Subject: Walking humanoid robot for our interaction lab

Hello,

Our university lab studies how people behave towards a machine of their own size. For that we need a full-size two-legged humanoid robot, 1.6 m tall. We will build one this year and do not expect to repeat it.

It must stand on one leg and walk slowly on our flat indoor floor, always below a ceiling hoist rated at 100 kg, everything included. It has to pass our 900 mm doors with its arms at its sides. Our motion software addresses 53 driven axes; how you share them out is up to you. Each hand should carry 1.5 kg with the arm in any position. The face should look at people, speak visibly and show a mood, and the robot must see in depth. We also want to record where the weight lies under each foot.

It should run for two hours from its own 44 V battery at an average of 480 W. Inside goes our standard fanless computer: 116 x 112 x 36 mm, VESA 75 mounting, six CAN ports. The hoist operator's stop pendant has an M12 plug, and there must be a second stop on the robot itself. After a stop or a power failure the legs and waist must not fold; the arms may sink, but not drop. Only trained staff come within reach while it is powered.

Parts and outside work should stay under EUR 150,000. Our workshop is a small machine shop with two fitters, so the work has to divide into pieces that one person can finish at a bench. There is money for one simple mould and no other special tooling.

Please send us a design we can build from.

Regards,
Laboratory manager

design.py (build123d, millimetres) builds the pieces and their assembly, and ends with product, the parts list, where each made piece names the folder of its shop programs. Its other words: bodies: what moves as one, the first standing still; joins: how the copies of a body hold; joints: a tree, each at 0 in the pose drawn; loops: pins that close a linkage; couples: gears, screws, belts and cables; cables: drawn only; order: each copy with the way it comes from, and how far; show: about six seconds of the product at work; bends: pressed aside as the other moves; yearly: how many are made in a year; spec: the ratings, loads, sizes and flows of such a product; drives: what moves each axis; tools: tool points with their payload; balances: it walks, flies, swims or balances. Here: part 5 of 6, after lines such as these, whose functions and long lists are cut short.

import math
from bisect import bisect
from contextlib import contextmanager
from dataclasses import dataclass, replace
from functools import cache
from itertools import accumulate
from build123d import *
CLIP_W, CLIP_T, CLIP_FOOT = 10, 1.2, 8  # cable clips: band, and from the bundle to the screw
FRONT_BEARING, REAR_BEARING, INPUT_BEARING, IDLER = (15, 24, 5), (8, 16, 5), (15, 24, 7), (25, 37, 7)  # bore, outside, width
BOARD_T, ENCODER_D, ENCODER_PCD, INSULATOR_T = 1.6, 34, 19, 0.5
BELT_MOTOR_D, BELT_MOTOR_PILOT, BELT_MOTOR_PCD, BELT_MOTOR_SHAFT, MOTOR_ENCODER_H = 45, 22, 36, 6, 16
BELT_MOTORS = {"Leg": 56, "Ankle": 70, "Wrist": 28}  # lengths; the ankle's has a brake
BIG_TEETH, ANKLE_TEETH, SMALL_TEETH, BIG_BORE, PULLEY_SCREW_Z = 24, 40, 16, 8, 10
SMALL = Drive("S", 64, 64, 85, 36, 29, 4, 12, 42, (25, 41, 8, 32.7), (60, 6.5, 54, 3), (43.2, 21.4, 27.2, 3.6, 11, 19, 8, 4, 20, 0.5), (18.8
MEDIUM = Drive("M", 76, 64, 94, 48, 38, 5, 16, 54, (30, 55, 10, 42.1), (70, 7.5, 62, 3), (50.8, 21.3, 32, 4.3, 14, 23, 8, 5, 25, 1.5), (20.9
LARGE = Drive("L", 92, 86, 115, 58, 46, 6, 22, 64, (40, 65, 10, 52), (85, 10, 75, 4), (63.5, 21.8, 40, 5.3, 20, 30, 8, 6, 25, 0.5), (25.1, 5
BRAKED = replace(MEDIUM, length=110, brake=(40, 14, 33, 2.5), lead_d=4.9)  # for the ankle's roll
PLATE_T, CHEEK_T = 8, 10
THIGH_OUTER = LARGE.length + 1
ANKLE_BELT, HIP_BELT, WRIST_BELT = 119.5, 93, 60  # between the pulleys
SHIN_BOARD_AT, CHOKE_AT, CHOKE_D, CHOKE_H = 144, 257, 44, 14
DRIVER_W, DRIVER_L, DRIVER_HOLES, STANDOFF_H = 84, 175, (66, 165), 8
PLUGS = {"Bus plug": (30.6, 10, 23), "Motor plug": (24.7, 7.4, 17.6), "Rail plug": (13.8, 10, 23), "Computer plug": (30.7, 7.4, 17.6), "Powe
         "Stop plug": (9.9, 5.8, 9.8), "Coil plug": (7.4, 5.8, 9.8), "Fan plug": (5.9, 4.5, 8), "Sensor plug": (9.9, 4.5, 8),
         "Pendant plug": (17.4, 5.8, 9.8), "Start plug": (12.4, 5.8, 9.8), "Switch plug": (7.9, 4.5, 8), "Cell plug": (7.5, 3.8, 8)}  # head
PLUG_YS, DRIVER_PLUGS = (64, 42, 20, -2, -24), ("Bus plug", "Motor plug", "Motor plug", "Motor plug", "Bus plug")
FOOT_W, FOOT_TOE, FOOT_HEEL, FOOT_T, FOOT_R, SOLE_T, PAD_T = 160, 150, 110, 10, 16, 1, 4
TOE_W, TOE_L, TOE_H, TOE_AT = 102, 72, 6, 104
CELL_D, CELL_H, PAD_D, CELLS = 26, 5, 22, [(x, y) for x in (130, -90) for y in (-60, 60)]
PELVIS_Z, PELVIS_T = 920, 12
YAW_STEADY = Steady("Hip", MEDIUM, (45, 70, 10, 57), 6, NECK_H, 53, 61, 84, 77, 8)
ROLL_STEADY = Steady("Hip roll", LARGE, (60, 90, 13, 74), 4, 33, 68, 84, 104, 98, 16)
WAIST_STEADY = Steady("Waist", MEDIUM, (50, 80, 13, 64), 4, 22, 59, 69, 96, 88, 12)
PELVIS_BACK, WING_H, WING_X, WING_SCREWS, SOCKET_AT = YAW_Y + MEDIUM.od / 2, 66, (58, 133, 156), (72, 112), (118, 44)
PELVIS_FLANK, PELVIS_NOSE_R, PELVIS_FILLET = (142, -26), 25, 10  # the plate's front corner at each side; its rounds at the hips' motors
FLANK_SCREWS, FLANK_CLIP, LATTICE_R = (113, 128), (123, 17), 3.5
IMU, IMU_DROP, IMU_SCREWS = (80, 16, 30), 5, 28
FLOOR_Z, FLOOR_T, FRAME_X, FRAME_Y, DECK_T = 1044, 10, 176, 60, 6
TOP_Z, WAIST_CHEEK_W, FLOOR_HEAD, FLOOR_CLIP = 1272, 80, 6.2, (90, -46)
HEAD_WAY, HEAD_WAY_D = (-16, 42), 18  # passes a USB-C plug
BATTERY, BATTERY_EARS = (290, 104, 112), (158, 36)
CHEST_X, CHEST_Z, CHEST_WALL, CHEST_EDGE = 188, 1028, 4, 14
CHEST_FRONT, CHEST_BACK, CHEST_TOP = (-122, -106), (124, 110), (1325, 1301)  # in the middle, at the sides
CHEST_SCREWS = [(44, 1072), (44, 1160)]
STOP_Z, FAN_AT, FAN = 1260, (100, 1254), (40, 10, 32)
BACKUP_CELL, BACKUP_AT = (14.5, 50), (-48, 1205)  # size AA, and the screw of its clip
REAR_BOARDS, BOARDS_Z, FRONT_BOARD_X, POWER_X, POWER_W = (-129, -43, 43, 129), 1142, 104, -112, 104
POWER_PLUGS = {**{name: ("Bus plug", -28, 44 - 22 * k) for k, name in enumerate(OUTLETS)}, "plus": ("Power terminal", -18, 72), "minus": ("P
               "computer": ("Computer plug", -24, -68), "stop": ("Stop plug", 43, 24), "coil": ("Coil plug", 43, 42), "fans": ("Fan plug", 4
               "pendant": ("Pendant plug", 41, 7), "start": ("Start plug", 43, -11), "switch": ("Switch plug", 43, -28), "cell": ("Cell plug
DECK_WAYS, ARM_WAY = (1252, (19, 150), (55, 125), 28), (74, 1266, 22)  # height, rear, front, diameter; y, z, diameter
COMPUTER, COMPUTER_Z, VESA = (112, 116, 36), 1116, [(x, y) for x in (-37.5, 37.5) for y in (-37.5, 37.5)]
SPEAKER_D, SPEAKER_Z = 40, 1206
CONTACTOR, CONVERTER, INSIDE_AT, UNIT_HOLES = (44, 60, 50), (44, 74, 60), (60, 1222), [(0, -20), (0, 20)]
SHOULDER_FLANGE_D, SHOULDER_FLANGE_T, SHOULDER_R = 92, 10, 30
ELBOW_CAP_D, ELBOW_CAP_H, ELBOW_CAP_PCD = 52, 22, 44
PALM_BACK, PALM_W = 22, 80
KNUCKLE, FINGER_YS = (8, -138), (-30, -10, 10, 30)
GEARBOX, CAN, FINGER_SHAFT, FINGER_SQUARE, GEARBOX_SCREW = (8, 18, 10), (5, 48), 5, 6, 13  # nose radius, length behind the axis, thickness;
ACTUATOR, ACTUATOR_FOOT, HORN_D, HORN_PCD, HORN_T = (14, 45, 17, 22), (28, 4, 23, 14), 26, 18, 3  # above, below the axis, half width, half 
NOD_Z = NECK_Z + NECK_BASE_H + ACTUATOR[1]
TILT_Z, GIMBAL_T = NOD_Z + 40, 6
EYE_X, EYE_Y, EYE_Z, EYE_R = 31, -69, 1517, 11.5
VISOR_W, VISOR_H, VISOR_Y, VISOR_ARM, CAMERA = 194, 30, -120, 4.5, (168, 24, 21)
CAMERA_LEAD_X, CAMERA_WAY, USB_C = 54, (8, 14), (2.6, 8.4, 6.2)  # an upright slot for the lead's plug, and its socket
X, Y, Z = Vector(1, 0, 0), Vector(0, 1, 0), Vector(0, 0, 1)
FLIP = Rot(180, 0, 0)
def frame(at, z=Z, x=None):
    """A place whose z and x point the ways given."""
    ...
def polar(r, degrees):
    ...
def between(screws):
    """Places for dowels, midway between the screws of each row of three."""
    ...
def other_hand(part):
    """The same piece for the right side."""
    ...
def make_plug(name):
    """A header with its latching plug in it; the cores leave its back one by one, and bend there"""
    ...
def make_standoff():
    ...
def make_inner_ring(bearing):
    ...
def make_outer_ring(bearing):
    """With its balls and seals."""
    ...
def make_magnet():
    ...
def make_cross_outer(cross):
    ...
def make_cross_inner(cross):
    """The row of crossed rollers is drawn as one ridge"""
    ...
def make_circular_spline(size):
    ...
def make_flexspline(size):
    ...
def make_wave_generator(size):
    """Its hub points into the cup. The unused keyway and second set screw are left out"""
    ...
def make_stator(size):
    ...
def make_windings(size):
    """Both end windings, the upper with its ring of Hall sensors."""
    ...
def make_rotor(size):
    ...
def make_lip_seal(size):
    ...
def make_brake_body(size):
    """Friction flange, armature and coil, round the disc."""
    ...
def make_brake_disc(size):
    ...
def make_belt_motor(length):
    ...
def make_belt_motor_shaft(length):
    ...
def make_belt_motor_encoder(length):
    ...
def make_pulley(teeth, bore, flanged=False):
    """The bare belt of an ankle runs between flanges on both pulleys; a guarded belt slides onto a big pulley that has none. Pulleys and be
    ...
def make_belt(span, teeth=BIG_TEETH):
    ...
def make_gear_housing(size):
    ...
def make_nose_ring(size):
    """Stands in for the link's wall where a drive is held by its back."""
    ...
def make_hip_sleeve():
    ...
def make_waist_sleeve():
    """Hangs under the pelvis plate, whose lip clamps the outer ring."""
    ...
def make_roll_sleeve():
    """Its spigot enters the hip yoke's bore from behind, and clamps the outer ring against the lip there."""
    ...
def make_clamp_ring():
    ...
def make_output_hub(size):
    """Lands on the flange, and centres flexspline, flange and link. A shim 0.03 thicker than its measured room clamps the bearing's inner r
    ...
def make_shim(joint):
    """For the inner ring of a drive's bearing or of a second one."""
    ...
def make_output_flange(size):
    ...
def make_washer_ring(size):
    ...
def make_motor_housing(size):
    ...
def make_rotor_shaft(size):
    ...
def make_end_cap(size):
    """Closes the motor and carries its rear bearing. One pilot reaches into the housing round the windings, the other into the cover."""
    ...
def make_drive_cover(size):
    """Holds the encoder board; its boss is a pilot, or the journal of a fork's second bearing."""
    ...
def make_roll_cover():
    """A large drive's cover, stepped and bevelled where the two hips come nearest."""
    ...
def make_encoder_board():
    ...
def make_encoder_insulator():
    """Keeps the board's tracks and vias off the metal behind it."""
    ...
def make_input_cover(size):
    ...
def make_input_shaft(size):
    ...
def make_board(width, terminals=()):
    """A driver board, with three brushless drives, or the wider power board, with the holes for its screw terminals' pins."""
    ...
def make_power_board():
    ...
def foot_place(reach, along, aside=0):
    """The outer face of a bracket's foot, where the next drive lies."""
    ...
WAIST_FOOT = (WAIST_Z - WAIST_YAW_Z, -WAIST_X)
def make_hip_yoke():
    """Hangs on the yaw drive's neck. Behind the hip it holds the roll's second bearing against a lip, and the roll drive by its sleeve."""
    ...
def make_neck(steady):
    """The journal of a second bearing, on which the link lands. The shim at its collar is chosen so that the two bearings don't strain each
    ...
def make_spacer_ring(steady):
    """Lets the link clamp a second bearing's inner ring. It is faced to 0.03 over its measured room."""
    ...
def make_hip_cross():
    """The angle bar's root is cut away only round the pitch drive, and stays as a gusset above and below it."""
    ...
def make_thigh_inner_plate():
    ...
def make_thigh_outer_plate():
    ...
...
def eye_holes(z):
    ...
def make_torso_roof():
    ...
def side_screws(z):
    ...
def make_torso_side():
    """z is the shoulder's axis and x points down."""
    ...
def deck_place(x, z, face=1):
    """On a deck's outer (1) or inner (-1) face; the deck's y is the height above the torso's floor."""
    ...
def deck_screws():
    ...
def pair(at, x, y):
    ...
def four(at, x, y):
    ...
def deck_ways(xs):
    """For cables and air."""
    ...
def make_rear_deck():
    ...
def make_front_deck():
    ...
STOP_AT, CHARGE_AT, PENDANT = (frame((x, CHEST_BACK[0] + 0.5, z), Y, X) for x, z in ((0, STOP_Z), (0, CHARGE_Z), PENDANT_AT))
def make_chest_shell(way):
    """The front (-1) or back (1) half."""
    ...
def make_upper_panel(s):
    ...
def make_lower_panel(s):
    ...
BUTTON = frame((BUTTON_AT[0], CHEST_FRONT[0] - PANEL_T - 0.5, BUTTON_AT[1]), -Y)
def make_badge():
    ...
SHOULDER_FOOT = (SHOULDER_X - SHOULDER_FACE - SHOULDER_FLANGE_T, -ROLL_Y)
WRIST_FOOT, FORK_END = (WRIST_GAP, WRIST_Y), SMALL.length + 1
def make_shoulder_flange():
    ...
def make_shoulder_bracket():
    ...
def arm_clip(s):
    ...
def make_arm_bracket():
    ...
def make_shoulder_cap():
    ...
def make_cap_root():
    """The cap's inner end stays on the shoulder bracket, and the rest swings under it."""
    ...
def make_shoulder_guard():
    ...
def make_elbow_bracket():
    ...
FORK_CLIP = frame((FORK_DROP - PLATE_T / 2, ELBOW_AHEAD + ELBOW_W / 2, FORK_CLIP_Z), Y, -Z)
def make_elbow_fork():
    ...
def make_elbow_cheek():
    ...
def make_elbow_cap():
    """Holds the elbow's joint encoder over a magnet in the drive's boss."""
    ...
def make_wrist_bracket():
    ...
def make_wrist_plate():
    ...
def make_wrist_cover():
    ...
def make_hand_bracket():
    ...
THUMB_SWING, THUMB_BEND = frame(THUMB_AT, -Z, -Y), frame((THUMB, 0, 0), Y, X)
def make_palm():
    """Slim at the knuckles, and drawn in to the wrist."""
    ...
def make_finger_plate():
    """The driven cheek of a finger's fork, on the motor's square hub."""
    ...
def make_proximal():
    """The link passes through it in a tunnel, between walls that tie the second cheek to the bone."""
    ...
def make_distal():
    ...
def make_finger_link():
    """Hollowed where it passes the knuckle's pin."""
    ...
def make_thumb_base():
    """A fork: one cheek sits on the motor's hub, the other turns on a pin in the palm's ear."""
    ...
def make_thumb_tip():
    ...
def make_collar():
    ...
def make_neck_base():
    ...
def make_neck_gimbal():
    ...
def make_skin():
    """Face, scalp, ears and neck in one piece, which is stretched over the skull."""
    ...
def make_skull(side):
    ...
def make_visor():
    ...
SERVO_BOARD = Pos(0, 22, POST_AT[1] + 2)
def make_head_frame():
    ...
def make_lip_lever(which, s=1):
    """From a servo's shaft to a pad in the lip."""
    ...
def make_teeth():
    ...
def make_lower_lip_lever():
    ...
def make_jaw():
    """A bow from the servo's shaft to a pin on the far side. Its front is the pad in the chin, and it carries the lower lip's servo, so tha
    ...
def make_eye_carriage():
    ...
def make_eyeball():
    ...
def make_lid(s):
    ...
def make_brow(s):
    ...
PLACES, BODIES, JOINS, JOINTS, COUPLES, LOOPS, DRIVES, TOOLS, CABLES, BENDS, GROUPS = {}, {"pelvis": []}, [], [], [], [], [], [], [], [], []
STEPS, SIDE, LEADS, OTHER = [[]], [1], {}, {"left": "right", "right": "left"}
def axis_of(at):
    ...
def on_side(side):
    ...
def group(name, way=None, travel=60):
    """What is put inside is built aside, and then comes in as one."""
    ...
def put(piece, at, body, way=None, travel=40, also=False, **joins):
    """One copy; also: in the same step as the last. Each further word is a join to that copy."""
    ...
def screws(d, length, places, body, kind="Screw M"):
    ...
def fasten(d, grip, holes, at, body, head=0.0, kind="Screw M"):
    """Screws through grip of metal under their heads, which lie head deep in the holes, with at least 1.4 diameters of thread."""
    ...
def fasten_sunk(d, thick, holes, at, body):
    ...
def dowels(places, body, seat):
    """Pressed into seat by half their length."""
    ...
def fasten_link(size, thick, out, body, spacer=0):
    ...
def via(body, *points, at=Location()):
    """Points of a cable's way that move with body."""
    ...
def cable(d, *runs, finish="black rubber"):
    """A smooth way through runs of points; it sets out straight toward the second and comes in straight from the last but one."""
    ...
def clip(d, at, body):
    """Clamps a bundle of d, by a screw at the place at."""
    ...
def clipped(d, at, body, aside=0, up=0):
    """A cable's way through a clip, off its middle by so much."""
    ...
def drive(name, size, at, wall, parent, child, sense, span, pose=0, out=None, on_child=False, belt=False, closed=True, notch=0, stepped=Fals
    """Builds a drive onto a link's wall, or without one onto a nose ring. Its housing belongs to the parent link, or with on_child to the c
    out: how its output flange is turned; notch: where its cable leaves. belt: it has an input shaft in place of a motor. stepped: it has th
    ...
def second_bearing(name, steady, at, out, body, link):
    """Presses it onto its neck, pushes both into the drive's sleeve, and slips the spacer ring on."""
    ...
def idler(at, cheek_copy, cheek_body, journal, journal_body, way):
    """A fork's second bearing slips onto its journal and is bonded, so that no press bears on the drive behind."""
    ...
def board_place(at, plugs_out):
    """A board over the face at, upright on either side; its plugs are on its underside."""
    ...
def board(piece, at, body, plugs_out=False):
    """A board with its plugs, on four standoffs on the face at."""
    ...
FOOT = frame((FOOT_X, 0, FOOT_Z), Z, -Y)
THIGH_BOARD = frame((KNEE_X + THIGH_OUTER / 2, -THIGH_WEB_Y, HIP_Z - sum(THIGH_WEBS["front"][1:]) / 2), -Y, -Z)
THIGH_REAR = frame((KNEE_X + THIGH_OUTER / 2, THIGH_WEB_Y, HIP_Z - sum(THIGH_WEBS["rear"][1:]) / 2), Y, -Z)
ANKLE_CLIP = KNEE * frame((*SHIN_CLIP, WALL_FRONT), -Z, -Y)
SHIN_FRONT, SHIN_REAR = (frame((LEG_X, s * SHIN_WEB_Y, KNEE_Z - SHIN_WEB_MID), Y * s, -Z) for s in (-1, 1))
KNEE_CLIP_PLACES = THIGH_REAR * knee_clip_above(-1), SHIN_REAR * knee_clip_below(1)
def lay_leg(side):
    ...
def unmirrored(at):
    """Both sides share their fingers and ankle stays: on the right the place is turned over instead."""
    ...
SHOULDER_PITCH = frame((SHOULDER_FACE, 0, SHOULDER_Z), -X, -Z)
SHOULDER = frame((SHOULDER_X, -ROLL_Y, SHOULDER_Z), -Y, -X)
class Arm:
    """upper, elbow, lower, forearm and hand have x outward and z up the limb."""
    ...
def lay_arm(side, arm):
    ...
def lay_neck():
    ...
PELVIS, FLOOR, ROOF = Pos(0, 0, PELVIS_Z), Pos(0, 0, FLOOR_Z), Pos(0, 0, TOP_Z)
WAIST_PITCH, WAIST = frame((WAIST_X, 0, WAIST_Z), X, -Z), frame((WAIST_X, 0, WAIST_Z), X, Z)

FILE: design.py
FRONT_DECK, REAR_DECK = frame((0, -FRAME_Y, FLOOR_Z), -Y, X), frame((0, FRAME_Y, FLOOR_Z), Y, -X)
WING = frame((0, PELVIS_BACK + PLATE_T / 2, PELVIS_Z + PELVIS_T), -Y, X)
FLANK_AT, CRADLE_AT = (frame((0, y, PELVIS_Z + PELVIS_T), -Y, X) for y in (PELVIS_FLANK[1] - PLATE_T / 2, PELVIS_FRONT))
TRUNK_CLIP = FLANK_AT * frame((*FLANK_CLIP, -PLATE_T / 2), -Z, -Y)
IMU_Y = PELVIS_FRONT - PLATE_T - IMU[1] / 2
WAIST_FLANGE = WAIST_PITCH * foot_place(*WAIST_FOOT) * Pos(0, 0, WAIST_STEADY.neck)
CELL_CLIP = FRONT_DECK * deck_place(*BACKUP_AT) * Rot(0, 0, 180)
BACKUP = CELL_CLIP * frame((-BACKUP_CELL[0] / 2 - CLIP_FOOT, 0, BACKUP_CELL[0] / 2 + CLIP_T), -Y)


def lay_pelvis():
    seat = PELVIS * WAIST_SEAT
    put("Pelvis plate", PELVIS, "pelvis")
    with group("waist yaw", -Z, 40):
        drive("waist yaw", MEDIUM, seat, put("Waist sleeve", seat, "pelvis"), "pelvis", "waist", -1, (-42, 42), out=WAIST_FLANGE)
        second_bearing("waist yaw", WAIST_STEADY, seat, WAIST_FLANGE, "pelvis", "waist")
    screws(3, 16, [PELVIS * p * Pos(0, 0, -3.2) for p in waist_screws()], "pelvis")


def lay_waist():
    wall = put("Waist bracket", WAIST_PITCH, "waist", Z)
    fasten_link(MEDIUM, WAIST_FOOT[0] - LARGE.od / 2 - 1, WAIST_FLANGE, "waist", WAIST_STEADY.neck)
    cover = drive("waist pitch", LARGE, WAIST_PITCH, wall, "waist", "torso", 1, (-20, 30), out=WAIST, notch=90)
    ends = lambda at, z: [at * p for p in between(edge_screws(WAIST_REACH, z, WAIST_CHEEK_W))]
    dowels(ends(WAIST, -CHEEK_T / 2), "torso", put("Waist drive cheek", WAIST, "torso", -X, 15))
    fasten_link(LARGE, CHEEK_T, WAIST, "torso")
    at = WAIST * Pos(0, 0, THIGH_OUTER)
    with group("waist idler", X, 15):
        plate = put("Waist idler cheek", at, "torso")
        idler(at, plate, "torso", cover, "waist", -X)
        dowels(ends(at, PLATE_T / 2), "torso", plate)
    for s, at in ((1, WING), (-1, WING * Rot(0, 180, 0))):
        with group(f"wing {'left' if s > 0 else 'right'}", Y):
            put("Pelvis wing", at, "pelvis")
            put("Trunk socket", WING * Pos(s * SOCKET_AT[0], SOCKET_AT[1], PLATE_T / 2), "pelvis", -Y)
            put("Socket nut", WING * Pos(s * SOCKET_AT[0], SOCKET_AT[1], -PLATE_T / 2) * FLIP, "pelvis", Y)
        fasten(4, PLATE_T, wing_screws(s, PELVIS_BACK + PLATE_T), PELVIS, "pelvis")
        with group(f"flank {'left' if s > 0 else 'right'}", -Y), on_side(s):
            with unmirrored(FLANK_AT) as place:
                put("Flank bracket", place, "pelvis")
            clip(7, TRUNK_CLIP, "pelvis")
        fasten(4, PLATE_T, front_screws([s * x for x in FLANK_SCREWS], PELVIS_FLANK[1] - PLATE_T), PELVIS, "pelvis")
    with group("cradle", -Y):
        put("Waist cradle", CRADLE_AT, "pelvis")
        put("Inertial unit", PELVIS * Pos(0, IMU_Y, -IMU_DROP), "pelvis", -Y)
        fasten(4, PLATE_T, imu_screws(), CRADLE_AT, "pelvis")
    fasten(4, PLATE_T, front_screws(CRADLE_XS, PELVIS_FRONT - PLATE_T), PELVIS, "pelvis")


def grommets(plate, at, xs):
    for k, way in enumerate(deck_ways(xs)):
        put("Deck grommet", at * way, "torso", axis_of(at), 15, k > 0, snap=plate)


def lay_torso():
    with group("torso floor", Z, 40):
        dowels([FLOOR * p for p in between(end_screws(FLOOR_T))], "torso", put("Torso floor", FLOOR, "torso"))
        clip(12, FLOOR * floor_clip(1), "torso")
        clip(10, FLOOR * floor_clip(-1), "torso")
    fasten(5, FLOOR_T - FLOOR_HEAD, floor_screws(), FLOOR, "torso", FLOOR_HEAD)
    put("Battery", FLOOR * Pos(0, 0, FLOOR_T), "torso", Z, 120)
    fasten(5, 4, battery_screws(FLOOR_T + 4), FLOOR, "torso")
    for s in (1, -1):
        with on_side(s) as side:
            with group(f"{side} torso side", X, 110):
                wall = put("Torso side", SHOULDER_PITCH, "torso")
                drive(f"{side} shoulder pitch", MEDIUM, SHOULDER_PITCH, wall, "torso", f"{side} shoulder", 1, (-45, 150), out=SHOULDER * foot_place(*SHOULDER_FOOT) * Pos(0, 0, SHOULDER_FLANGE_T), notch=-90)
            fasten_sunk(5, PLATE_T, side_screws(FLOOR_Z + FLOOR_T / 2), SHOULDER_PITCH, "torso")
    with group("torso roof", Z, 110):
        roof = put("Torso roof", ROOF, "torso")
        put("Roof bush", ROOF * Pos(*HEAD_WAY, 0) * FLIP, "torso", -Z, 15, press=roof)
        for top, under in zip(eye_holes(PLATE_T), eye_holes(0)):
            put("Lifting eye", ROOF * top, "torso", Z, 20)
            put("Lock nut M8", ROOF * under * FLIP, "torso", -Z, 10)
        drive("neck yaw", SMALL, ROOF * NECK_SEAT, roof, "torso", "neck", -1, (-70, 70), notch=90)
    for s in (1, -1):
        with on_side(s):
            fasten_sunk(4, PLATE_T, side_screws(TOP_Z + PLATE_T / 2), SHOULDER_PITCH, "torso")
    with group("rear deck", Y, 80):
        grommets(put("Rear deck", REAR_DECK, "torso"), REAR_DECK, DECK_WAYS[1])
        for s, piece in ((1, "Contactor"), (-1, "Converter")):
            put(piece, REAR_DECK * deck_place(s * INSIDE_AT[0], INSIDE_AT[1], -1), "torso", -Y)
            fasten(4, DECK_T, pair(deck_place(s * INSIDE_AT[0], INSIDE_AT[1]), 0, 20), REAR_DECK, "torso")
            fan = REAR_DECK * deck_place(s * FAN_AT[0], FAN_AT[1])
            put("Fan", fan, "torso", Y)
            fasten(3, FAN[1] - 0.5, pair(Pos(0, 0, FAN[1]), FAN[2] / 2, FAN[2] / 2), fan, "torso")
        for x in REAR_BOARDS:
            board("Driver board", REAR_DECK * deck_place(x, BOARDS_Z), "torso", True)
    fasten(4, DECK_T, deck_screws(), REAR_DECK, "torso")
    with group("front deck", -Y):
        plate = put("Front deck", FRONT_DECK, "torso")
        grommets(plate, FRONT_DECK, DECK_WAYS[2])
        put("Computer", FRONT_DECK * deck_place(0, COMPUTER_Z), "torso", -Y)
        fasten(4, DECK_T, four(deck_place(0, COMPUTER_Z, -1), 37.5, 37.5), FRONT_DECK, "torso")
        with group("backup cell", -Y, 20):
            band = put("Cell clip", CELL_CLIP, "torso")
            put("Backup cell", BACKUP, "torso", Z, 40, clamp=band)
        screws(4, 10, [CELL_CLIP * Pos(0, 0, 2 * CLIP_T)], "torso", "Button screw M")
        put("Loudspeaker", FRONT_DECK * deck_place(0, SPEAKER_Z), "torso", -Y, glue=plate)
        board("Driver board", FRONT_DECK * deck_place(FRONT_BOARD_X, BOARDS_Z), "torso", True)
        board("Power board", FRONT_DECK * deck_place(POWER_X, BOARDS_Z), "torso", True)
    fasten(4, DECK_T, deck_screws(), FRONT_DECK, "torso")


def lay_chest():
    here = Location()
    with group("chest front", -Y, 130):
        shell = put("Chest front", here, "torso")
        for piece in ("Upper panel L", "Upper panel R", "Lower panel L", "Lower panel R", "Badge"):
            badge = put(piece, here, "torso", -Y, 20, glue=shell)
        put("Start button", BUTTON, "torso", -Y, 30, glue=badge)
    with group("chest back", Y, 130):
        shell = put("Chest back", here, "torso")
        put("Stop button", STOP_AT, "torso", Y, 30)
        put("Stop contacts", STOP_AT, "torso", -Y, 30)
        put("Charge socket", CHARGE_AT, "torso", Y, 30)
        put("Charge socket nut", CHARGE_AT * Pos(0, 0, -CHEST_WALL - 1) * FLIP, "torso", -Y, 30)
        put("Pendant socket", PENDANT, "torso", Y, 30)
        put("Pendant socket nut", PENDANT * Pos(0, 0, -CHEST_WALL - 2.5) * FLIP, "torso", -Y, 30)
        for s in (1, -1):
            put("Arm grommet", frame((s * CHEST_X, *ARM_WAY[:2]), X * s), "torso", X * s, 15, snap=shell)
    for s in (1, -1):
        fasten(4, CHEST_X - FRAME_X - PLATE_T, [frame((s * CHEST_X, t * y, z), X * s) for y, z in CHEST_SCREWS for t in (1, -1)], here, "torso", kind="Button screw M")


# ================================================================ cables


def plug(at, body, name, x, y):
    """The back of a plug on a board's underside."""
    return via(body, (x, y, -PLUGS[name][2]), at=at)


def driver_plugs(at, body):
    """Bus in, three motors, bus out."""
    return [plug(at, body, name, 0, y) for name, y in zip(DRIVER_PLUGS, PLUG_YS)]


def deck_board(deck_at, x):
    return board_place(deck_at * deck_place(x, BOARDS_Z), True)


def loom(d, *lengths, across=X):
    """Strands that lie round one way; each length is a number of strands and their points. The last strand leaves first."""
    counts, bodies, points = zip(*((count, *point) for count, run in lengths for point in run))
    strands = [[] for _ in range(counts[0])]
    for k, (count, body, p) in enumerate(zip(counts, bodies, points)):
        way = sum((chord / chord.dot(chord) for chord in (p - points[max(k - 1, 0)], points[min(k + 1, len(points) - 1)] - p) if chord.length), Vector()).normalized()
        across = (across - way * across.dot(way)).normalized()
        for n, strand in enumerate(strands[:count]):
            u, v = polar(d / 2 / math.sin(math.pi / count), 360 * n / count)
            strand.append((body, p + across * u + way.cross(across) * v))
    return strands


def twin(d, *runs):
    """A red lead and a black one, side by side."""
    for strand, colour in zip(loom(d, (2, [point for run in runs for point in run]), across=X + Y + Z), ("red", "black")):
        cable(d, strand, finish=colour + " plastic")


def lay_leg_cables(side):
    yoke, hip, thigh, shin, ankle, foot = (f"{side} {link}" for link in ("hip yoke", "hip", "thigh", "shin", "ankle", "foot"))
    upper = driver_plugs(THIGH_BOARD * web_board(0) * Pos(0, 0, STANDOFF_H), thigh)
    lower = driver_plugs(SHIN_FRONT * web_board(SHIN_BOARD_AT - SHIN_WEB_MID) * Pos(0, 0, STANDOFF_H), shin)
    socket = via("pelvis", (*SOCKET_AT, -18), (*SOCKET_AT, -26), at=WING)
    inboard, outboard = lambda aside: clipped(12, THIGH_REAR * thigh_clip(1), thigh, aside), lambda aside: clipped(10, THIGH_REAR * thigh_clip(-1), thigh, aside)[::-1]
    # the loops behind the hip straighten as the thigh comes up
    cable(7, upper[0], via(thigh, (126, -8, 649), (108, -5, 646), (100, -2, 644)), inboard(2.5), via(thigh, (89, 53, 641)), via(yoke, (80, 112, 655), (58, 124, 730), (82, 140, 810)), via("pelvis", (92, 198, 884), (113, 166, 968)), socket[::-1])
    cable(5, upper[1], via(thigh, (138, -13, 630), (154, -9, 635), (166, -3, 638)), outboard(2.5), via(thigh, (168, 58, 636)), via(hip, (180, 111, 654), (188, 100, 712), (174, 67, 726)), LEADS[f"{side} hip pitch"])
    cable(5, upper[2], via(thigh, (137, -13, 611), (159, -9, 625), (172, -2, 634)), outboard(-2.5), via(thigh, (186, 74, 623)), via(yoke, (179, 144, 579), (181, 204, 634), (202, 191, 704)), LEADS[f"{side} hip roll"])
    cable(5, upper[3], via(thigh, (128, -12, 588), (106, -7, 610), (83, 3, 634)), inboard(-3.5), via(thigh, (67, 57, 627)), via(yoke, (58, 100, 661), (56, 106, 756), (58, 62, 797)), via("pelvis", (58, 0, 796), (66, -40, 818)), LEADS[f"{side} hip yaw"])
    # the knee's bus is clamped on both links, so that its plugs and the webs' edges feel nothing; between the clips it bows out sideways as the knee shuts
    above, below = clipped(7, KNEE_CLIP_PLACES[0], thigh), clipped(7, KNEE_CLIP_PLACES[1], shin)[::-1]
    cable(7, upper[4], via(thigh, (133, -1, 567), (138, 20, 584), (135, 31, 608), (112, 32, 626), (96, 32, 623)), above, via(thigh, (98, 33, 548)), via(shin, (102, 56, 401)), below, via(shin, (102, -4, 391), (108, -12, 383)), lower[0])
    cable(5, lower[1], via(shin, (122, -24, 345), (130, -11, 348), (146, 0, 361), (161, -1, 383)), LEADS[f"{side} knee"])
    cable(5, lower[2], via(shin, (117, -25, 322), (103, -6, 317), (77, 5, 303), (68, 29, 249)), clipped(8, ANKLE_CLIP, shin, -1.5)[::-1], via(shin, (65, 33, 184), (68, 79, 122)), via(ankle, (47, 72, 68), (57, 49, 54)), LEADS[f"{side} ankle roll"])
    cable(5, lower[3], via(shin, (118, -25, 301), (110, -7, 296)), LEADS[f"{side} ankle pitch"])
    for s in (1, -1):  # the bus goes through the choke on its way in
        cable(2.5, via(shin, (s * 12, 17, 4), (s * 21, 40, 3), (s * 21, 150, 3), (s * 19, 168, 4), (s * PLUGS["Bus plug"][0] / 2, CHOKE_AT - SHIN_BOARD_AT + PLUG_YS[0], 5), at=SHIN_FRONT * web_board(CHOKE_AT - SHIN_WEB_MID)), finish="red plastic")
    cable(3, lower[4], via(shin, (112, -21, 280), (93, -12, 282), (74, -6, 278), (65, -3, 240)), clipped(8, ANKLE_CLIP, shin, 2.5)[::-1], via(shin, (71, -11, 183), (68, -52, 143)), via(foot, (67, -23, 89), (67, -18, 36), (69, -48, 22)), via(foot, (TOE_AT - TOE_L / 2, -32.5, FOOT_T + 2), (TOE_AT - 10, -30, FOOT_T + 2), (TOE_AT, -22, FOOT_T + 2), at=FOOT))
    for x, y in CELLS:
        ahead, s, hole = math.copysign(1, x - TOE_AT), math.copysign(1, y), TOE_AT - 20
        lane = hole + ahead
        run = (x - ahead * CELL_D / 2, y), (lane + 9 * ahead, y), (lane + 7 * ahead, y), (lane + 2 * ahead, y - 2 * s), (lane, y - 7 * s), (lane, y - 9 * s), (lane, 10 * s), (lane, 8 * s)
        way = *((*p, 1.2) for p in run), (lane, 3 * s, 3.3), (lane + 1, s, FOOT_T - 2), (hole + 6, 2 * s, FOOT_T + 1.5), (TOE_AT - 7, 2 * s, FOOT_T + 2)
        cable(1.5, via(foot, *way, at=FOOT), finish="grey plastic")


def lay_arm_cables(side, arm):
    shoulder, upper, elbow, fork, forearm, hand = (f"{side} {link}" for link in ("shoulder", "upper arm", "elbow", "elbow fork", "forearm", "hand"))
    outer, inner = (driver_plugs(deck_board(REAR_DECK, x), "torso") for x in REAR_BOARDS[:2])
    cable(6, inner[4], via("torso", (50, 104, 1126), (66, 109, 1148), (88, 109, 1178), (120, 103, 1200)), outer[0])
    cable(4.5, inner[1], via("torso", (49, 96, 1187), (78, 100, 1203), (109, 111, 1225), (168, 84, 1248), (149, 59, 1252), (104, 51, 1229)), LEADS[f"{side} shoulder pitch"])
    # a loop behind the shoulder, a bow behind the elbow and one beside the forearm give each joint its range
    grommet = via("torso", (CHEST_X - CHEST_WALL - 2, *ARM_WAY[:2]), (CHEST_X + 2, *ARM_WAY[:2]))
    strands = loom(4.5, (6, via("torso", (152, 93, 1216), (157, 82, 1254)) + grommet + via(shoulder, (222, 92, 1262), (236, 134, 1226), (254, 146, 1176)) + via(upper, (6, 134, -61), (26, 112, -23), at=arm.upper)),
                   (5, via(upper, (35, 78, 2), at=arm.upper) + clipped(12, arm.roll_drive * arm_clip(1), upper)[::-1]),
                   (4, via(upper, (38, 78, -88), at=arm.upper) + via(elbow, (34, 128, 24), at=arm.elbow)),
                   (3, via(fork, (34, 108, 23), (35, 62, 4), at=arm.lower) + clipped(10, arm.fork * FORK_CLIP, fork)[::-1] + via(fork, (30, 64, -71), at=arm.lower)))
    cable(4.5, outer[1], via("torso", (133, 96, 1187), (142, 98, 1194)), strands[5], via(upper, (42, 84, -8), (46, 52, -14), (48, 20, -12), (48, -8, -4), at=arm.upper), LEADS[f"{side} shoulder roll"])
    cable(4.5, outer[2], via("torso", (141, 96, 1176), (147, 86, 1203)), strands[4], via(upper, (32, 60, -76), (11, 73, -77), (-5, 60, -58), at=arm.upper), LEADS[f"{side} arm yaw"])
    cable(4.5, outer[3], via("torso", (136, 96, 1145), (149, 86, 1181)), strands[3], via(elbow, (36, 108, -20), (36, 62, -10), at=arm.elbow), LEADS[f"{side} elbow"])
    cable(4.5, inner[2], via("torso", (52, 97, 1161), (80, 98, 1154), (119, 89, 1152), (149, 82, 1154), (160, 87, 1192)), strands[2], via(forearm, (61, 59, 70), (67, 30, 42), (53, 8, 47), at=arm.forearm), LEADS[f"{side} forearm"])
    cable(4.5, inner[3], via("torso", (55, 99, 1137), (82, 93, 1128), (121, 92, 1130), (161, 91, 1143), (161, 105, 1189)), strands[1], via(forearm, (60, 84, 65), (62, 92, 22), (58, 62, 13), at=arm.forearm), LEADS[f"{side} wrist"])
    cable(2.5, via(fork, (ENCODER_D / 2, 0, 1.4), (ELBOW_CAP_D / 2 + 2, 0, 1.4), (44, 0, 2), at=arm.fork * Pos(0, 0, FORK_END + PLATE_T)), via(forearm, (52, 4, 104), (62, 30, 84), (61, 21, 58), (52, 3, 55), at=arm.forearm), LEADS[f"{side} forearm"])
    x, z = KNUCKLE[0], KNUCKLE[1] + CAN[1]
    end = lambda y: via(hand, (x, y, z), (x, y + 5, z + 2.5), at=arm.hand)
    channel = lambda y, up=3: via(hand, (x, y, z + up), at=arm.hand)
    cable(3, outer[4], via("torso", (135, 101, 1121), (156, 105, 1160)), strands[0], via(forearm, (36, 86, 44), at=arm.forearm), via(hand, (16, 92, -30), (8, 66, -80), at=arm.hand), channel(PALM_W / 2, 4), end(FINGER_YS[-1])[::-1])
    for a, b in zip(FINGER_YS, FINGER_YS[1:]):
        cable(1.5, end(a), channel(b - 5), channel(b - 1, 0))
    cable(1.5, end(FINGER_YS[-1] + 2), channel(PALM_W / 2, 1), via(hand, (-4, 58, -94), (-20, 44, -74), at=arm.hand), via(hand, (-CAN[1] - 9, 0, 0), (-CAN[1], 0, 0), at=arm.hand * THUMB_SWING))
    cable(1.5, channel(FINGER_YS[0] - 1, 0), channel(FINGER_YS[0] - 6), channel(-PALM_W / 2), via(hand, (-10, -54, -98), at=arm.hand), via(f"{side} thumb base", (17, -3, 22), (18, 0, 12), (18, 0, 4), at=arm.thumb))


def lay_torso_cables():
    torso = lambda *points: via("torso", *points)
    power = {name: plug(deck_board(FRONT_DECK, POWER_X), "torso", *place) for name, place in POWER_PLUGS.items()}
    driver = driver_plugs(deck_board(FRONT_DECK, FRONT_BOARD_X), "torso")
    end = lambda x, y, z, way, body="torso": via(body, Vector(x, y, z) + way * 3, (x, y, z))
    battery, computer_top = FLOOR_Z + FLOOR_T + BATTERY[2] + 10, COMPUTER_Z + COMPUTER[1] / 2
    contactor, converter, middle = FRAME_Y - CONTACTOR[2], FRAME_Y - CONVERTER[2], INSIDE_AT[1]
    cable(7, end(-64, -34, battery, Z)[::-1], torso((-63, -30, 1196)), end(-60, contactor, middle - 10, -Y), finish="red plastic")
    cable(7, end(-60, contactor, middle + 16, -Y)[::-1], torso((-56, -30, 1247), (-56, -63, 1256), (-70, -89, 1247), (-88, -92, 1221)), power["plus"], finish="red plastic")
    cable(7, end(-76, -34, battery, Z)[::-1], torso((-72, -29, 1216), (-59, -46, 1243), (-54, -74, 1248), (-72, -100, 1246), (-100, -100, 1228)), power["minus"])
    cable(5, via("torso", (0, 0, -18), (0, 0, -20), at=CHARGE_AT), torso((4, 88, 1194), (32, 75, 1244), (29, 70, 1252), (-10, 44, 1245), (-13, 39, 1200), (-17, 24, 1176)), end(-24, -28, battery - 5, Y))
    twin(3, end(-52, -34, battery, Z)[::-1], torso((-39, -35, 1198), (12, -42, 1189), (54, -26, 1196)), end(60, converter, middle - 20, -Y))
    cable(5, end(60, converter, middle + 16, -Y)[::-1], torso((58, -40, 1245), (51, -69, 1253), (10, -90, 1262), (-76, -101, 1260), (-124, -104, 1222), (-134, -102, 1192)), power["rails"])
    for s, feed, way in ((1, "left arm", torso((-75, -102, 1135), (-63, -99, 1105), (-63, -88, 1060), (-30, -82, 1038), (81, -87, 1044), (138, -64, 1029), (121, 4, 1040))),
                         (-1, "right arm", torso((-92, -103, 1160), (-133, -101, 1129), (-146, -93, 1076), (-140, -67, 1037), (-119, 4, 1038)))):
        cable(6, power[feed], way, torso((s * 88, 60, 1035), (s * 80, 104, 1062), (s * 32, 110, 1100), (s * 20, 106, 1150), (s * 24, 106, 1180), (s * 37, 102, 1200)), driver_plugs(deck_board(REAR_DECK, s * REAR_BOARDS[1]), "torso")[0])
    socket = lambda s: via("pelvis", (s * SOCKET_AT[0], SOCKET_AT[1], 30), (s * SOCKET_AT[0], SOCKET_AT[1], 24), at=WING)
    left, right = lambda aside, up=0: clipped(12, FLOOR * floor_clip(1), "torso", aside, up), lambda aside: clipped(10, FLOOR * floor_clip(-1), "torso", aside)[::-1]
    held = lambda s: [(body, Vector(s * p.X, p.Y, p.Z)) for body, p in clipped(7, TRUNK_CLIP, "pelvis")]
    curl = lambda s: torso((s * 116, 26, 1023)) + via("pelvis", (s * 150, 29, 994), (s * 153, -4, 966)) + held(s) + via("pelvis", (s * 96, -2, 964))  # opens as the waist turns
    cable(7, power["left leg"], torso((-81, -103, 1108), (-65, -108, 1073), (-24, -105, 1045), (41, -118, 1013), (110, -77, 1029)), left(-2.5), curl(1), socket(1))
    cable(7, power["right leg"], torso((-87, -104, 1090), (-109, -105, 1056), (-107, -64, 1037)), right(-1.5), curl(-1), socket(-1))
    cable(6, power["waist and head"], torso((-72, -103, 1186), (-30, -100, 1180), (40, -100, 1182), (94, -103, 1200)), driver[0])
    cable(5, driver[3], torso((110, -96, 1137), (127, -101, 1114), (115, -107, 1070), (100, -82, 1031)), left(2.6, 2.3), torso((95, -17, 1025)), via("pelvis", (89, 22, 991), (62, 50, 985), (37, 83, 946), (46, 72, 865), (62, 15, 826)), LEADS["waist yaw"])
    cable(5, driver[2], torso((113, -98, 1157), (137, -90, 1113), (121, -88, 1075), (106, -74, 1039)), left(2.6, -2.3), torso((84, -13, 1040), (90, 47, 1021)), via("waist", (54, 72, 1000)), LEADS["waist pitch"])
    cable(4.5, driver[1], torso((98, -96, 1187), (77, -92, 1207), (69, -86, 1237), (59, -63, 1246), (48, -51, 1235), (15, -55, 1209), (3, -45, 1203)), LEADS["neck yaw"])
    cable(3, power["inertial"], torso((-148, -87, 1092), (-132, -91, 1071), (-112, -91, 1053), (-97, -74, 1035)), right(3.5), torso((-89, -16, 1026)), via("pelvis", (-82, -6, 985), (-70, -40, 956), (-58, -82, 946), (-30, -90, 938)), end(-14, IMU_Y, PELVIS_Z - IMU_DROP, Z, "pelvis"))
    cable(5, power["computer"], torso((-82, -96, 1073), (-68, -98, 1073)), end(-COMPUTER[0] / 2, -94, 1073, Vector(-1, -0.4, 0)))
    twin(1.5, end(0, -FRAME_Y - DECK_T - 3, computer_top, Z)[::-1], end(0, -FRAME_Y - DECK_T - 2, SPEAKER_Z - SPEAKER_D / 2, -Z))
    cable(3, power["start"], torso((-145, -92, 1143), (-125, -97, 1183), (-109, -108, 1222), (-60, -104, 1239), (8, -90, 1250)), via("torso", (0, 0, -19), (0, 0, -16), at=BUTTON))
    cable(2.5, power["switch"], torso((-161, -87, 1125), (-170, -84, 1160), (-167, -79, 1214), (-135, -72, 1245), (-118, -57, 1247), (-84, -50, 1227), (-39, -45, 1206)), end(-30, -34, battery, Z))
    cable(3, power["pendant"], torso((-149, -90, 1162), (-147, -93, 1200), (-139, -83, 1237), (-121, -62, 1252), (-80, -30, 1259), (-34, 10, 1259), (-21, 50, 1255), (-30, 75, 1258), (-46, 94, 1261)), via("torso", (0, 0, -17), (0, 0, -14), at=PENDANT))
    twin(1.5, power["cell"], torso((-64, -89, 1213), (-50, -86, 1233), (-37, -77, 1239)), end(*(BACKUP.position + Z * BACKUP_CELL[1] / 2), Z))
    cable(3, power["stop"], torso((-158, -91, 1170), (-165, -88, 1199), (-150, -85, 1239), (-125, -62, 1258), (-83, -26, 1265), (-34, 15, 1256), (-24, 50, 1247), (-30, 86, 1258)), end(-15, CHEST_BACK[0] - 32, STOP_Z, -X))
    twin(1.5, power["coil"], torso((-156, -90, 1189), (-156, -90, 1216), (-140, -82, 1244), (-121, -63, 1255), (-104, -24, 1263), (-98, 14, 1263), (-100, 44, 1242)), end(-CONTACTOR[0] / 2 - INSIDE_AT[0], 46, middle, -X))
    fan = lambda x, z: end(x, FRAME_Y + DECK_T + FAN[1] / 2, z, X * (math.copysign(1, x) if abs(x) > FAN_AT[0] else -math.copysign(1, x)))
    twin(1.5, power["fans"], torso((-155, -86, 1206), (-148, -80, 1238), (-132, -63, 1255), (-140, -20, 1268), (-150, 40, 1262), (-146, 66, 1256)), fan(-FAN_AT[0] - FAN[0] / 2, FAN_AT[1]))
    twin(1.5, fan(FAN[0] / 2 - FAN_AT[0], FAN_AT[1] + 14)[::-1], torso((0, 72, 1276)), fan(FAN_AT[0] - FAN[0] / 2, FAN_AT[1] + 14))
    neck = lambda y: via("torso", *[(HEAD_WAY[0], HEAD_WAY[1] + y, TOP_Z + z) for z in (0, PLATE_T)])
    cable(4, driver[4], torso((97, -102, 1121), (77, -92, 1150), (63, -85, 1210), (59, -78, 1246), (57, -59, 1256), (48, -16, 1265), (35, 34, 1261), (19, 38, 1246), (-15, 42, 1257)), neck(3), via("neck", (-18, 44, 1287), (-34, 41, 1317), (-26, 41, 1332), (-17, 37, 1336)), end(-8, ACTUATOR[2], NOD_Z - 12, Y, "neck"))
    cable(3, end(-ACTUATOR[3], 0, NOD_Z - 10, -X, "neck")[::-1], via("neck gimbal", (-47, 2, 1362)), end(-ACTUATOR[2], 0, TILT_Z + 8, -X, "head"))
    cable(3, end(-ACTUATOR[2], 12, TILT_Z + 20, -X, "head")[::-1], via("head", (-38, 26, 1420), (-16, 34, 1472), (-6, 66, 1540), (-1, 52, 1562)), via("head", (0, 23, 4), (0, 17, BOARD_T), at=SERVO_BOARD))
    camera = via("head", (CAMERA_LEAD_X, -62, EYE_Z), (CAMERA_LEAD_X, VISOR_Y + CAMERA[2], EYE_Z))
    cable(3, end(16, -76, computer_top, Z)[::-1], torso((35, -78, 1227), (48, -62, 1257), (43, -14, 1266), (29, 24, 1258), (8, 38, 1252), (-11, 39, 1258)), neck(-3), via("neck", (-6, 41, 1296), (22, 38, 1306), (36, 29, 1326), (22, 42, 1357)), via("head", (26, 42, 1410), (52, 20, 1470), (56, -20, 1512)), camera)
    ways = {"right brow": [(-43, -23, 1556)], "right lid": [(-16, -22, 1526)], "right mouth corner": [(-39, -21, 1474), (-16, -12, 1520)], "upper lip": [(-14, -21, 1484), (-8, -14, 1524)],
            "right eye": [(-39, -66, 1477), (-24, -55, 1487), (-16, -40, 1498), (-6, -18, 1530)], "eye tilt": [(-20, -62, 1520), (-21, -52, 1502), (-12, -38, 1502), (-2, -18, 1536)],
            "lower lip": [(-33, -51, 1423), (-35, -39, 1429), (-34, -34, 1438), (-26, -24, 1456), (-4, -14, 1490), (2, -15, 1530)], "left eye": [(39, -66, 1477), (22, -55, 1487), (16, -41, 1498), (6, -19, 1530)], "jaw": [(15, 2, 1460), (10, -11, 1519)],
            "left mouth corner": [(39, -22, 1474), (16, -14, 1520)], "left lid": [(14, -21, 1528)], "left brow": [(44, -22, 1556)]}
    for k, (name, way) in enumerate(ways.items()):
        cable(1.5, LEADS[name][::-1], via("head", *way), via("head", (3 * k - 16.5, -30, 5), (3 * k - 16.5, -15, 5), at=SERVO_BOARD), finish="orange plastic")


lay_pelvis()
for hand in (1, -1):
    with on_side(hand) as word:
        lay_leg(word)
        lay_leg_cables(word)
lay_waist()
lay_torso()
lay_neck()
lay_chest()
lay_torso_cables()

for hand in (1, -1):
    with on_side(hand) as word:
        lay_arm(word, Arm(hand))
        lay_arm_cables(word, Arm(hand))


def copies(piece, shape):
    return [at * shape for at in PLACES[piece]]


if __name__ == "__main__":
    assembly = Compound(children=[
        *copies("Gear housing S", make_gear_housing(SMALL)),  # Gear housing S
        *copies("Motor housing S", make_motor_housing(SMALL)),  # Motor housing S
        *copies("Output hub S", make_output_hub(SMALL)),  # Output hub S
        *copies("Output flange S", make_output_flange(SMALL)),  # Output flange S
        *copies("Washer ring S", make_washer_ring(SMALL)),  # Washer ring S
        *copies("Rotor shaft S", make_rotor_shaft(SMALL)),  # Rotor shaft S
        *copies("Nose ring S", make_nose_ring(SMALL)),  # Nose ring S
        *copies("Input cover S", make_input_cover(SMALL)),  # Input cover S
        *copies("Input shaft S", make_input_shaft(SMALL)),  # Input shaft S
        *copies("Gear housing M", make_gear_housing(MEDIUM)),  # Gear housing M
        *copies("Motor housing M", make_motor_housing(MEDIUM)),  # Motor housing M
        *copies("Output hub M", make_output_hub(MEDIUM)),  # Output hub M
        *copies("Output flange M", make_output_flange(MEDIUM)),  # Output flange M
        *copies("Washer ring M", make_washer_ring(MEDIUM)),  # Washer ring M
        *copies("Rotor shaft M", make_rotor_shaft(MEDIUM)),  # Rotor shaft M
        *copies("Nose ring M", make_nose_ring(MEDIUM)),  # Nose ring M
        *copies("Input cover M", make_input_cover(MEDIUM)),  # Input cover M
        *copies("Input shaft M", make_input_shaft(MEDIUM)),  # Input shaft M
        *copies("Gear housing L", make_gear_housing(LARGE)),  # Gear housing L
        *copies("Motor housing L", make_motor_housing(LARGE)),  # Motor housing L
        *copies("Output hub L", make_output_hub(LARGE)),  # Output hub L
        *copies("Output flange L", make_output_flange(LARGE)),  # Output flange L
        *copies("Washer ring L", make_washer_ring(LARGE)),  # Washer ring L
        *copies("Rotor shaft L", make_rotor_shaft(LARGE)),  # Rotor shaft L
        *copies("End cap", make_end_cap(SMALL)),  # End cap
        *copies("Drive cover", make_drive_cover(SMALL)),  # Drive cover
        *copies("End cap L", make_end_cap(LARGE)),  # End cap L
        *copies("Drive cover L", make_drive_cover(LARGE)),  # Drive cover L
        *copies("Hip roll cover", make_roll_cover()),  # Hip roll cover
        *copies("Rotor shaft A", make_rotor_shaft(BRAKED)),  # Rotor shaft A
        *copies("End cap A", make_end_cap(BRAKED)),  # End cap A
        *copies("Drive cover A", make_drive_cover(BRAKED)),  # Drive cover A
        *copies("Encoder insulator", make_encoder_insulator()),  # Encoder insulator
        *copies("Encoder board", make_encoder_board()),  # Encoder board
        *copies("Driver board", make_board(DRIVER_W)),  # Driver board
        *copies("Power board", make_power_board()),  # Power board
        *copies("Hip neck", make_neck(YAW_STEADY)),  # Hip neck
        *copies("Hip sleeve", make_hip_sleeve()),  # Hip sleeve
        *copies("Hip spacer ring", make_spacer_ring(YAW_STEADY)),  # Hip spacer ring
        *copies("Hip clamp ring", make_clamp_ring()),  # Hip clamp ring
        *copies("Hip roll neck", make_neck(ROLL_STEADY)),  # Hip roll neck
        *copies("Hip roll sleeve", make_roll_sleeve()),  # Hip roll sleeve
        *copies("Hip roll spacer ring", make_spacer_ring(ROLL_STEADY)),  # Hip roll spacer ring
        *copies("Waist neck", make_neck(WAIST_STEADY)),  # Waist neck
        *copies("Waist sleeve", make_waist_sleeve()),  # Waist sleeve
        *copies("Waist spacer ring", make_spacer_ring(WAIST_STEADY)),  # Waist spacer ring
        *copies("Shoulder flange", make_shoulder_flange()),  # Shoulder flange
        *copies("Elbow cap", make_elbow_cap()),  # Elbow cap
        *copies("Neck base", make_neck_base()),  # Neck base
        *copies("Ankle journal", make_ankle_journal()),  # Ankle journal
        *copies("Hip yoke", make_hip_yoke()),  # Hip yoke
        *copies("Hip cross", make_hip_cross()),  # Hip cross
        *copies("Waist bracket", make_waist_bracket()),  # Waist bracket
        *copies("Shoulder bracket", make_shoulder_bracket()),  # Shoulder bracket
        *copies("Arm bracket", make_arm_bracket()),  # Arm bracket
        *copies("Wrist bracket", make_wrist_bracket()),  # Wrist bracket
        *copies("Hand bracket", make_hand_bracket()),  # Hand bracket
        *copies("Neck gimbal", make_neck_gimbal()),  # Neck gimbal
        *copies("Elbow bracket L", make_elbow_bracket()),  # Elbow bracket L
        *copies("Elbow bracket R", other_hand(make_elbow_bracket())),  # Elbow bracket R
        *copies("Elbow fork L", make_elbow_fork()),  # Elbow fork L
        *copies("Elbow fork R", other_hand(make_elbow_fork())),  # Elbow fork R
        *copies("Ankle bracket L", make_ankle_bracket()),  # Ankle bracket L
        *copies("Ankle bracket R", other_hand(make_ankle_bracket())),  # Ankle bracket R
        *copies("Ankle stay", make_ankle_stay()),  # Ankle stay
        *copies("Shin inner plate", make_shin_inner_plate()),  # Shin inner plate
        *copies("Shin outer plate", make_shin_outer_plate()),  # Shin outer plate
        *copies("Shin web", make_shin_web()),  # Shin web
        *copies("Toe lug", make_toe_lug()),  # Toe lug
        *copies("Heel lug", make_heel_lug()),  # Heel lug
        *copies("Pelvis plate", make_pelvis_plate()),  # Pelvis plate
        *copies("Pelvis wing", make_pelvis_wing()),  # Pelvis wing
        *copies("Flank bracket", make_flank_bracket()),  # Flank bracket
        *copies("Waist cradle", make_waist_cradle()),  # Waist cradle
        *copies("Waist drive cheek", make_waist_drive_cheek()),  # Waist drive cheek
        *copies("Waist idler cheek", make_waist_idler_cheek()),  # Waist idler cheek
        *copies("Torso floor", make_torso_floor()),  # Torso floor
        *copies("Torso roof", make_torso_roof()),  # Torso roof
        *copies("Torso side", make_torso_side()),  # Torso side
        *copies("Wrist cover", make_wrist_cover()),  # Wrist cover
        *copies("Foot plate", make_foot_plate()),  # Foot plate
        *copies("Thigh inner plate L", make_thigh_inner_plate()),  # Thigh inner plate L
        *copies("Thigh inner plate R", other_hand(make_thigh_inner_plate())),  # Thigh inner plate R
        *copies("Thigh outer plate L", make_thigh_outer_plate()),  # Thigh outer plate L
        *copies("Thigh outer plate R", other_hand(make_thigh_outer_plate())),  # Thigh outer plate R
        *copies("Elbow cheek L", make_elbow_cheek()),  # Elbow cheek L
        *copies("Elbow cheek R", other_hand(make_elbow_cheek())),  # Elbow cheek R
        *copies("Wrist plate L", make_wrist_plate()),  # Wrist plate L
        *copies("Wrist plate R", other_hand(make_wrist_plate())),  # Wrist plate R
        *copies("Thigh front web", make_thigh_web("front")),  # Thigh front web
        *copies("Front deck", make_front_deck()),  # Front deck
        *copies("Thigh rear web", make_thigh_web("rear")),  # Thigh rear web
        *copies("Rear deck", make_rear_deck()),  # Rear deck
        *copies("Finger link", make_finger_link()),  # Finger link
        *copies("Finger plate", make_finger_plate()),  # Finger plate
        *copies("Sole", make_sole()),  # Sole
        *copies("Sole pad", make_sole_pad()),  # Sole pad
        *copies("Thigh outer shell L", make_thigh_shell(1)),  # Thigh outer shell L
        *copies("Thigh outer shell R", other_hand(make_thigh_shell(1))),  # Thigh outer shell R
        *copies("Thigh inner shell L", make_thigh_shell(-1)),  # Thigh inner shell L
        *copies("Thigh inner shell R", other_hand(make_thigh_shell(-1))),  # Thigh inner shell R
        *copies("Chest front", make_chest_shell(-1)),  # Chest front
        *copies("Chest back", make_chest_shell(1)),  # Chest back
        *copies("Upper panel L", make_upper_panel(1)),  # Upper panel L
        *copies("Lower panel L", make_lower_panel(1)),  # Lower panel L
        *copies("Corner lever L", make_lip_lever("corner", 1)),  # Corner lever L
        *copies("Lid L", make_lid(1)),  # Lid L
        *copies("Brow L", make_brow(1)),  # Brow L
        *copies("Upper panel R", make_upper_panel(-1)),  # Upper panel R
        *copies("Lower panel R", make_lower_panel(-1)),  # Lower panel R
        *copies("Corner lever R", make_lip_lever("corner", -1)),  # Corner lever R
        *copies("Lid R", make_lid(-1)),  # Lid R
        *copies("Brow R", make_brow(-1)),  # Brow R
        *copies("Badge", make_badge()),  # Badge
        *copies("Toe cover", make_toe_cover()),  # Toe cover
        *copies("Belt guard", make_belt_guard()),  # Belt guard
        *copies("Shoulder cap L", make_shoulder_cap()),  # Shoulder cap L
        *copies("Shoulder cap R", other_hand(make_shoulder_cap())),  # Shoulder cap R
        *copies("Cap root L", make_cap_root()),  # Cap root L
        *copies("Cap root R", other_hand(make_cap_root())),  # Cap root R
        *copies("Shoulder guard L", make_shoulder_guard()),  # Shoulder guard L
        *copies("Shoulder guard R", other_hand(make_shoulder_guard())),  # Shoulder guard R
        *copies("Palm L", make_palm()),  # Palm L
        *copies("Palm R", other_hand(make_palm())),  # Palm R
        *copies("Thumb base L", make_thumb_base()),  # Thumb base L
        *copies("Thumb base R", other_hand(make_thumb_base())),  # Thumb base R
        *copies("Proximal", make_proximal()),  # Proximal
        *copies("Distal", make_distal()),  # Distal
        *copies("Thumb tip", make_thumb_tip()),  # Thumb tip
        *copies("Collar", make_collar()),  # Collar
        *copies("Visor", make_visor()),  # Visor
        *copies("Head frame", make_head_frame()),  # Head frame
        *copies("Eye carriage", make_eye_carriage()),  # Eye carriage
        *copies("Eyeball", make_eyeball()),  # Eyeball
        *copies("Jaw", make_jaw()),  # Jaw
        *copies("Teeth", make_teeth()),  # Teeth
        *copies("Upper lip lever", make_lip_lever("upper lip")),  # Upper lip lever
        *copies("Lower lip lever", make_lower_lip_lever()),  # Lower lip lever
        *copies("Skull front", make_skull(1)),  # Skull front
        *copies("Skull back", make_skull(-1)),  # Skull back
        *copies("Face", make_skin()),  # Face
        *copies("Circular spline S", make_circular_spline(SMALL)),  # Circular spline S
        *copies("Flexspline S", make_flexspline(SMALL)),  # Flexspline S
        *copies("Wave generator S", make_wave_generator(SMALL)),  # Wave generator S
        *copies("Crossed roller outer S", make_cross_outer(SMALL.cross)),  # Crossed roller outer S
        *copies("Crossed roller inner S", make_cross_inner(SMALL.cross)),  # Crossed roller inner S
        *copies("Stator S", make_stator(SMALL)),  # Stator S
        *copies("Windings S", make_windings(SMALL)),  # Windings S
        *copies("Rotor S", make_rotor(SMALL)),  # Rotor S
        *copies("Lip seal S", make_lip_seal(SMALL)),  # Lip seal S
        *copies("Circular spline M", make_circular_spline(MEDIUM)),  # Circular spline M
        *copies("Flexspline M", make_flexspline(MEDIUM)),  # Flexspline M
        *copies("Wave generator M", make_wave_generator(MEDIUM)),  # Wave generator M
        *copies("Crossed roller outer M", make_cross_outer(MEDIUM.cross)),  # Crossed roller outer M
        *copies("Crossed roller inner M", make_cross_inner(MEDIUM.cross)),  # Crossed roller inner M
        *copies("Stator M", make_stator(MEDIUM)),  # Stator M
        *copies("Windings M", make_windings(MEDIUM)),  # Windings M
        *copies("Rotor M", make_rotor(MEDIUM)),  # Rotor M
        *copies("Lip seal M", make_lip_seal(MEDIUM)),  # Lip seal M
        *copies("Circular spline L", make_circular_spline(LARGE)),  # Circular spline L
        *copies("Flexspline L", make_flexspline(LARGE)),  # Flexspline L
        *copies("Wave generator L", make_wave_generator(LARGE)),  # Wave generator L
        *copies("Crossed roller outer L", make_cross_outer(LARGE.cross)),  # Crossed roller outer L
        *copies("Crossed roller inner L", make_cross_inner(LARGE.cross)),  # Crossed roller inner L
        *copies("Stator L", make_stator(LARGE)),  # Stator L
        *copies("Windings L", make_windings(LARGE)),  # Windings L
        *copies("Rotor L", make_rotor(LARGE)),  # Rotor L
        *copies("Lip seal L", make_lip_seal(LARGE)),  # Lip seal L
        *copies("Crossed roller outer H", make_cross_outer(YAW_STEADY.cross)),  # Crossed roller outer H
        *copies("Crossed roller inner H", make_cross_inner(YAW_STEADY.cross)),  # Crossed roller inner H
        *copies("Crossed roller outer HR", make_cross_outer(ROLL_STEADY.cross)),  # Crossed roller outer HR
        *copies("Crossed roller inner HR", make_cross_inner(ROLL_STEADY.cross)),  # Crossed roller inner HR
        *copies("Crossed roller outer W", make_cross_outer(WAIST_STEADY.cross)),  # Crossed roller outer W
        *copies("Crossed roller inner W", make_cross_inner(WAIST_STEADY.cross)),  # Crossed roller inner W
        *copies("Shim 25", make_shim(SMALL)),  # Shim 25
        *copies("Shim 30", make_shim(MEDIUM)),  # Shim 30
        *copies("Shim 40", make_shim(LARGE)),  # Shim 40
        *copies("Shim 45", make_shim(YAW_STEADY)),  # Shim 45
        *copies("Shim 50", make_shim(WAIST_STEADY)),  # Shim 50
        *copies("Shim 60", make_shim(ROLL_STEADY)),  # Shim 60
        *copies("Bearing 6802 inner", make_inner_ring(FRONT_BEARING)),  # Bearing 6802 inner
        *copies("Bearing 6802 outer", make_outer_ring(FRONT_BEARING)),  # Bearing 6802 outer
        *copies("Bearing 688 inner", make_inner_ring(REAR_BEARING)),  # Bearing 688 inner
        *copies("Bearing 688 outer", make_outer_ring(REAR_BEARING)),  # Bearing 688 outer
        *copies("Bearing 6805 inner", make_inner_ring(IDLER)),  # Bearing 6805 inner
        *copies("Bearing 6805 outer", make_outer_ring(IDLER)),  # Bearing 6805 outer
        *copies("Bearing 3802 inner", make_inner_ring(INPUT_BEARING)),  # Bearing 3802 inner
        *copies("Bearing 3802 outer", make_outer_ring(INPUT_BEARING)),  # Bearing 3802 outer
        *copies("Encoder magnet", make_magnet()),  # Encoder magnet
        *copies("Brake body", make_brake_body(LARGE)),  # Brake body
        *copies("Brake disc", make_brake_disc(LARGE)),  # Brake disc
        *copies("Brake body A", make_brake_body(BRAKED)),  # Brake body A
        *copies("Brake disc A", make_brake_disc(BRAKED)),  # Brake disc A
        *copies("Leg motor", make_belt_motor(BELT_MOTORS["Leg"])),  # Leg motor
        *copies("Leg motor shaft", make_belt_motor_shaft(BELT_MOTORS["Leg"])),  # Leg motor shaft
        *copies("Leg motor encoder", make_belt_motor_encoder(BELT_MOTORS["Leg"])),  # Leg motor encoder
        *copies("Ankle motor", make_belt_motor(BELT_MOTORS["Ankle"])),  # Ankle motor
        *copies("Ankle motor shaft", make_belt_motor_shaft(BELT_MOTORS["Ankle"])),  # Ankle motor shaft
        *copies("Ankle motor encoder", make_belt_motor_encoder(BELT_MOTORS["Ankle"])),  # Ankle motor encoder
        *copies("Wrist motor", make_belt_motor(BELT_MOTORS["Wrist"])),  # Wrist motor
        *copies("Wrist motor shaft", make_belt_motor_shaft(BELT_MOTORS["Wrist"])),  # Wrist motor shaft
        *copies("Wrist motor encoder", make_belt_motor_encoder(BELT_MOTORS["Wrist"])),  # Wrist motor encoder
        *copies("Big pulley", make_pulley(BIG_TEETH, BIG_BORE)),  # Big pulley
        *copies("Ankle pulley", make_pulley(ANKLE_TEETH, BIG_BORE, True)),  # Ankle pulley
        *copies("Small pulley", make_pulley(SMALL_TEETH, BELT_MOTOR_SHAFT, True)),  # Small pulley
        *copies("Belt 120", make_belt(ANKLE_BELT, ANKLE_TEETH)),  # Belt 120
        *copies("Belt 93", make_belt(HIP_BELT)),  # Belt 93
        *copies("Belt 60", make_belt(WRIST_BELT)),  # Belt 60
        *copies("Standoff", make_standoff()),  # Standoff
        *copies("Bus plug", make_plug("Bus plug")),  # Bus plug
        *copies("Motor plug", make_plug("Motor plug")),  # Motor plug
        *copies("Rail plug", make_plug("Rail plug")),  # Rail plug
        *copies("Computer plug", make_plug("Computer plug")),  # Computer plug
        *copies("Stop plug", make_plug("Stop plug")),  # Stop plug
        *copies("Coil plug", make_plug("Coil plug")),  # Coil plug
        *copies("Fan plug", make_plug("Fan plug")),  # Fan plug
        *copies("Sensor plug", make_plug("Sensor plug")),  # Sensor plug
        *copies("Pendant plug", make_plug("Pendant plug")),  # Pendant plug
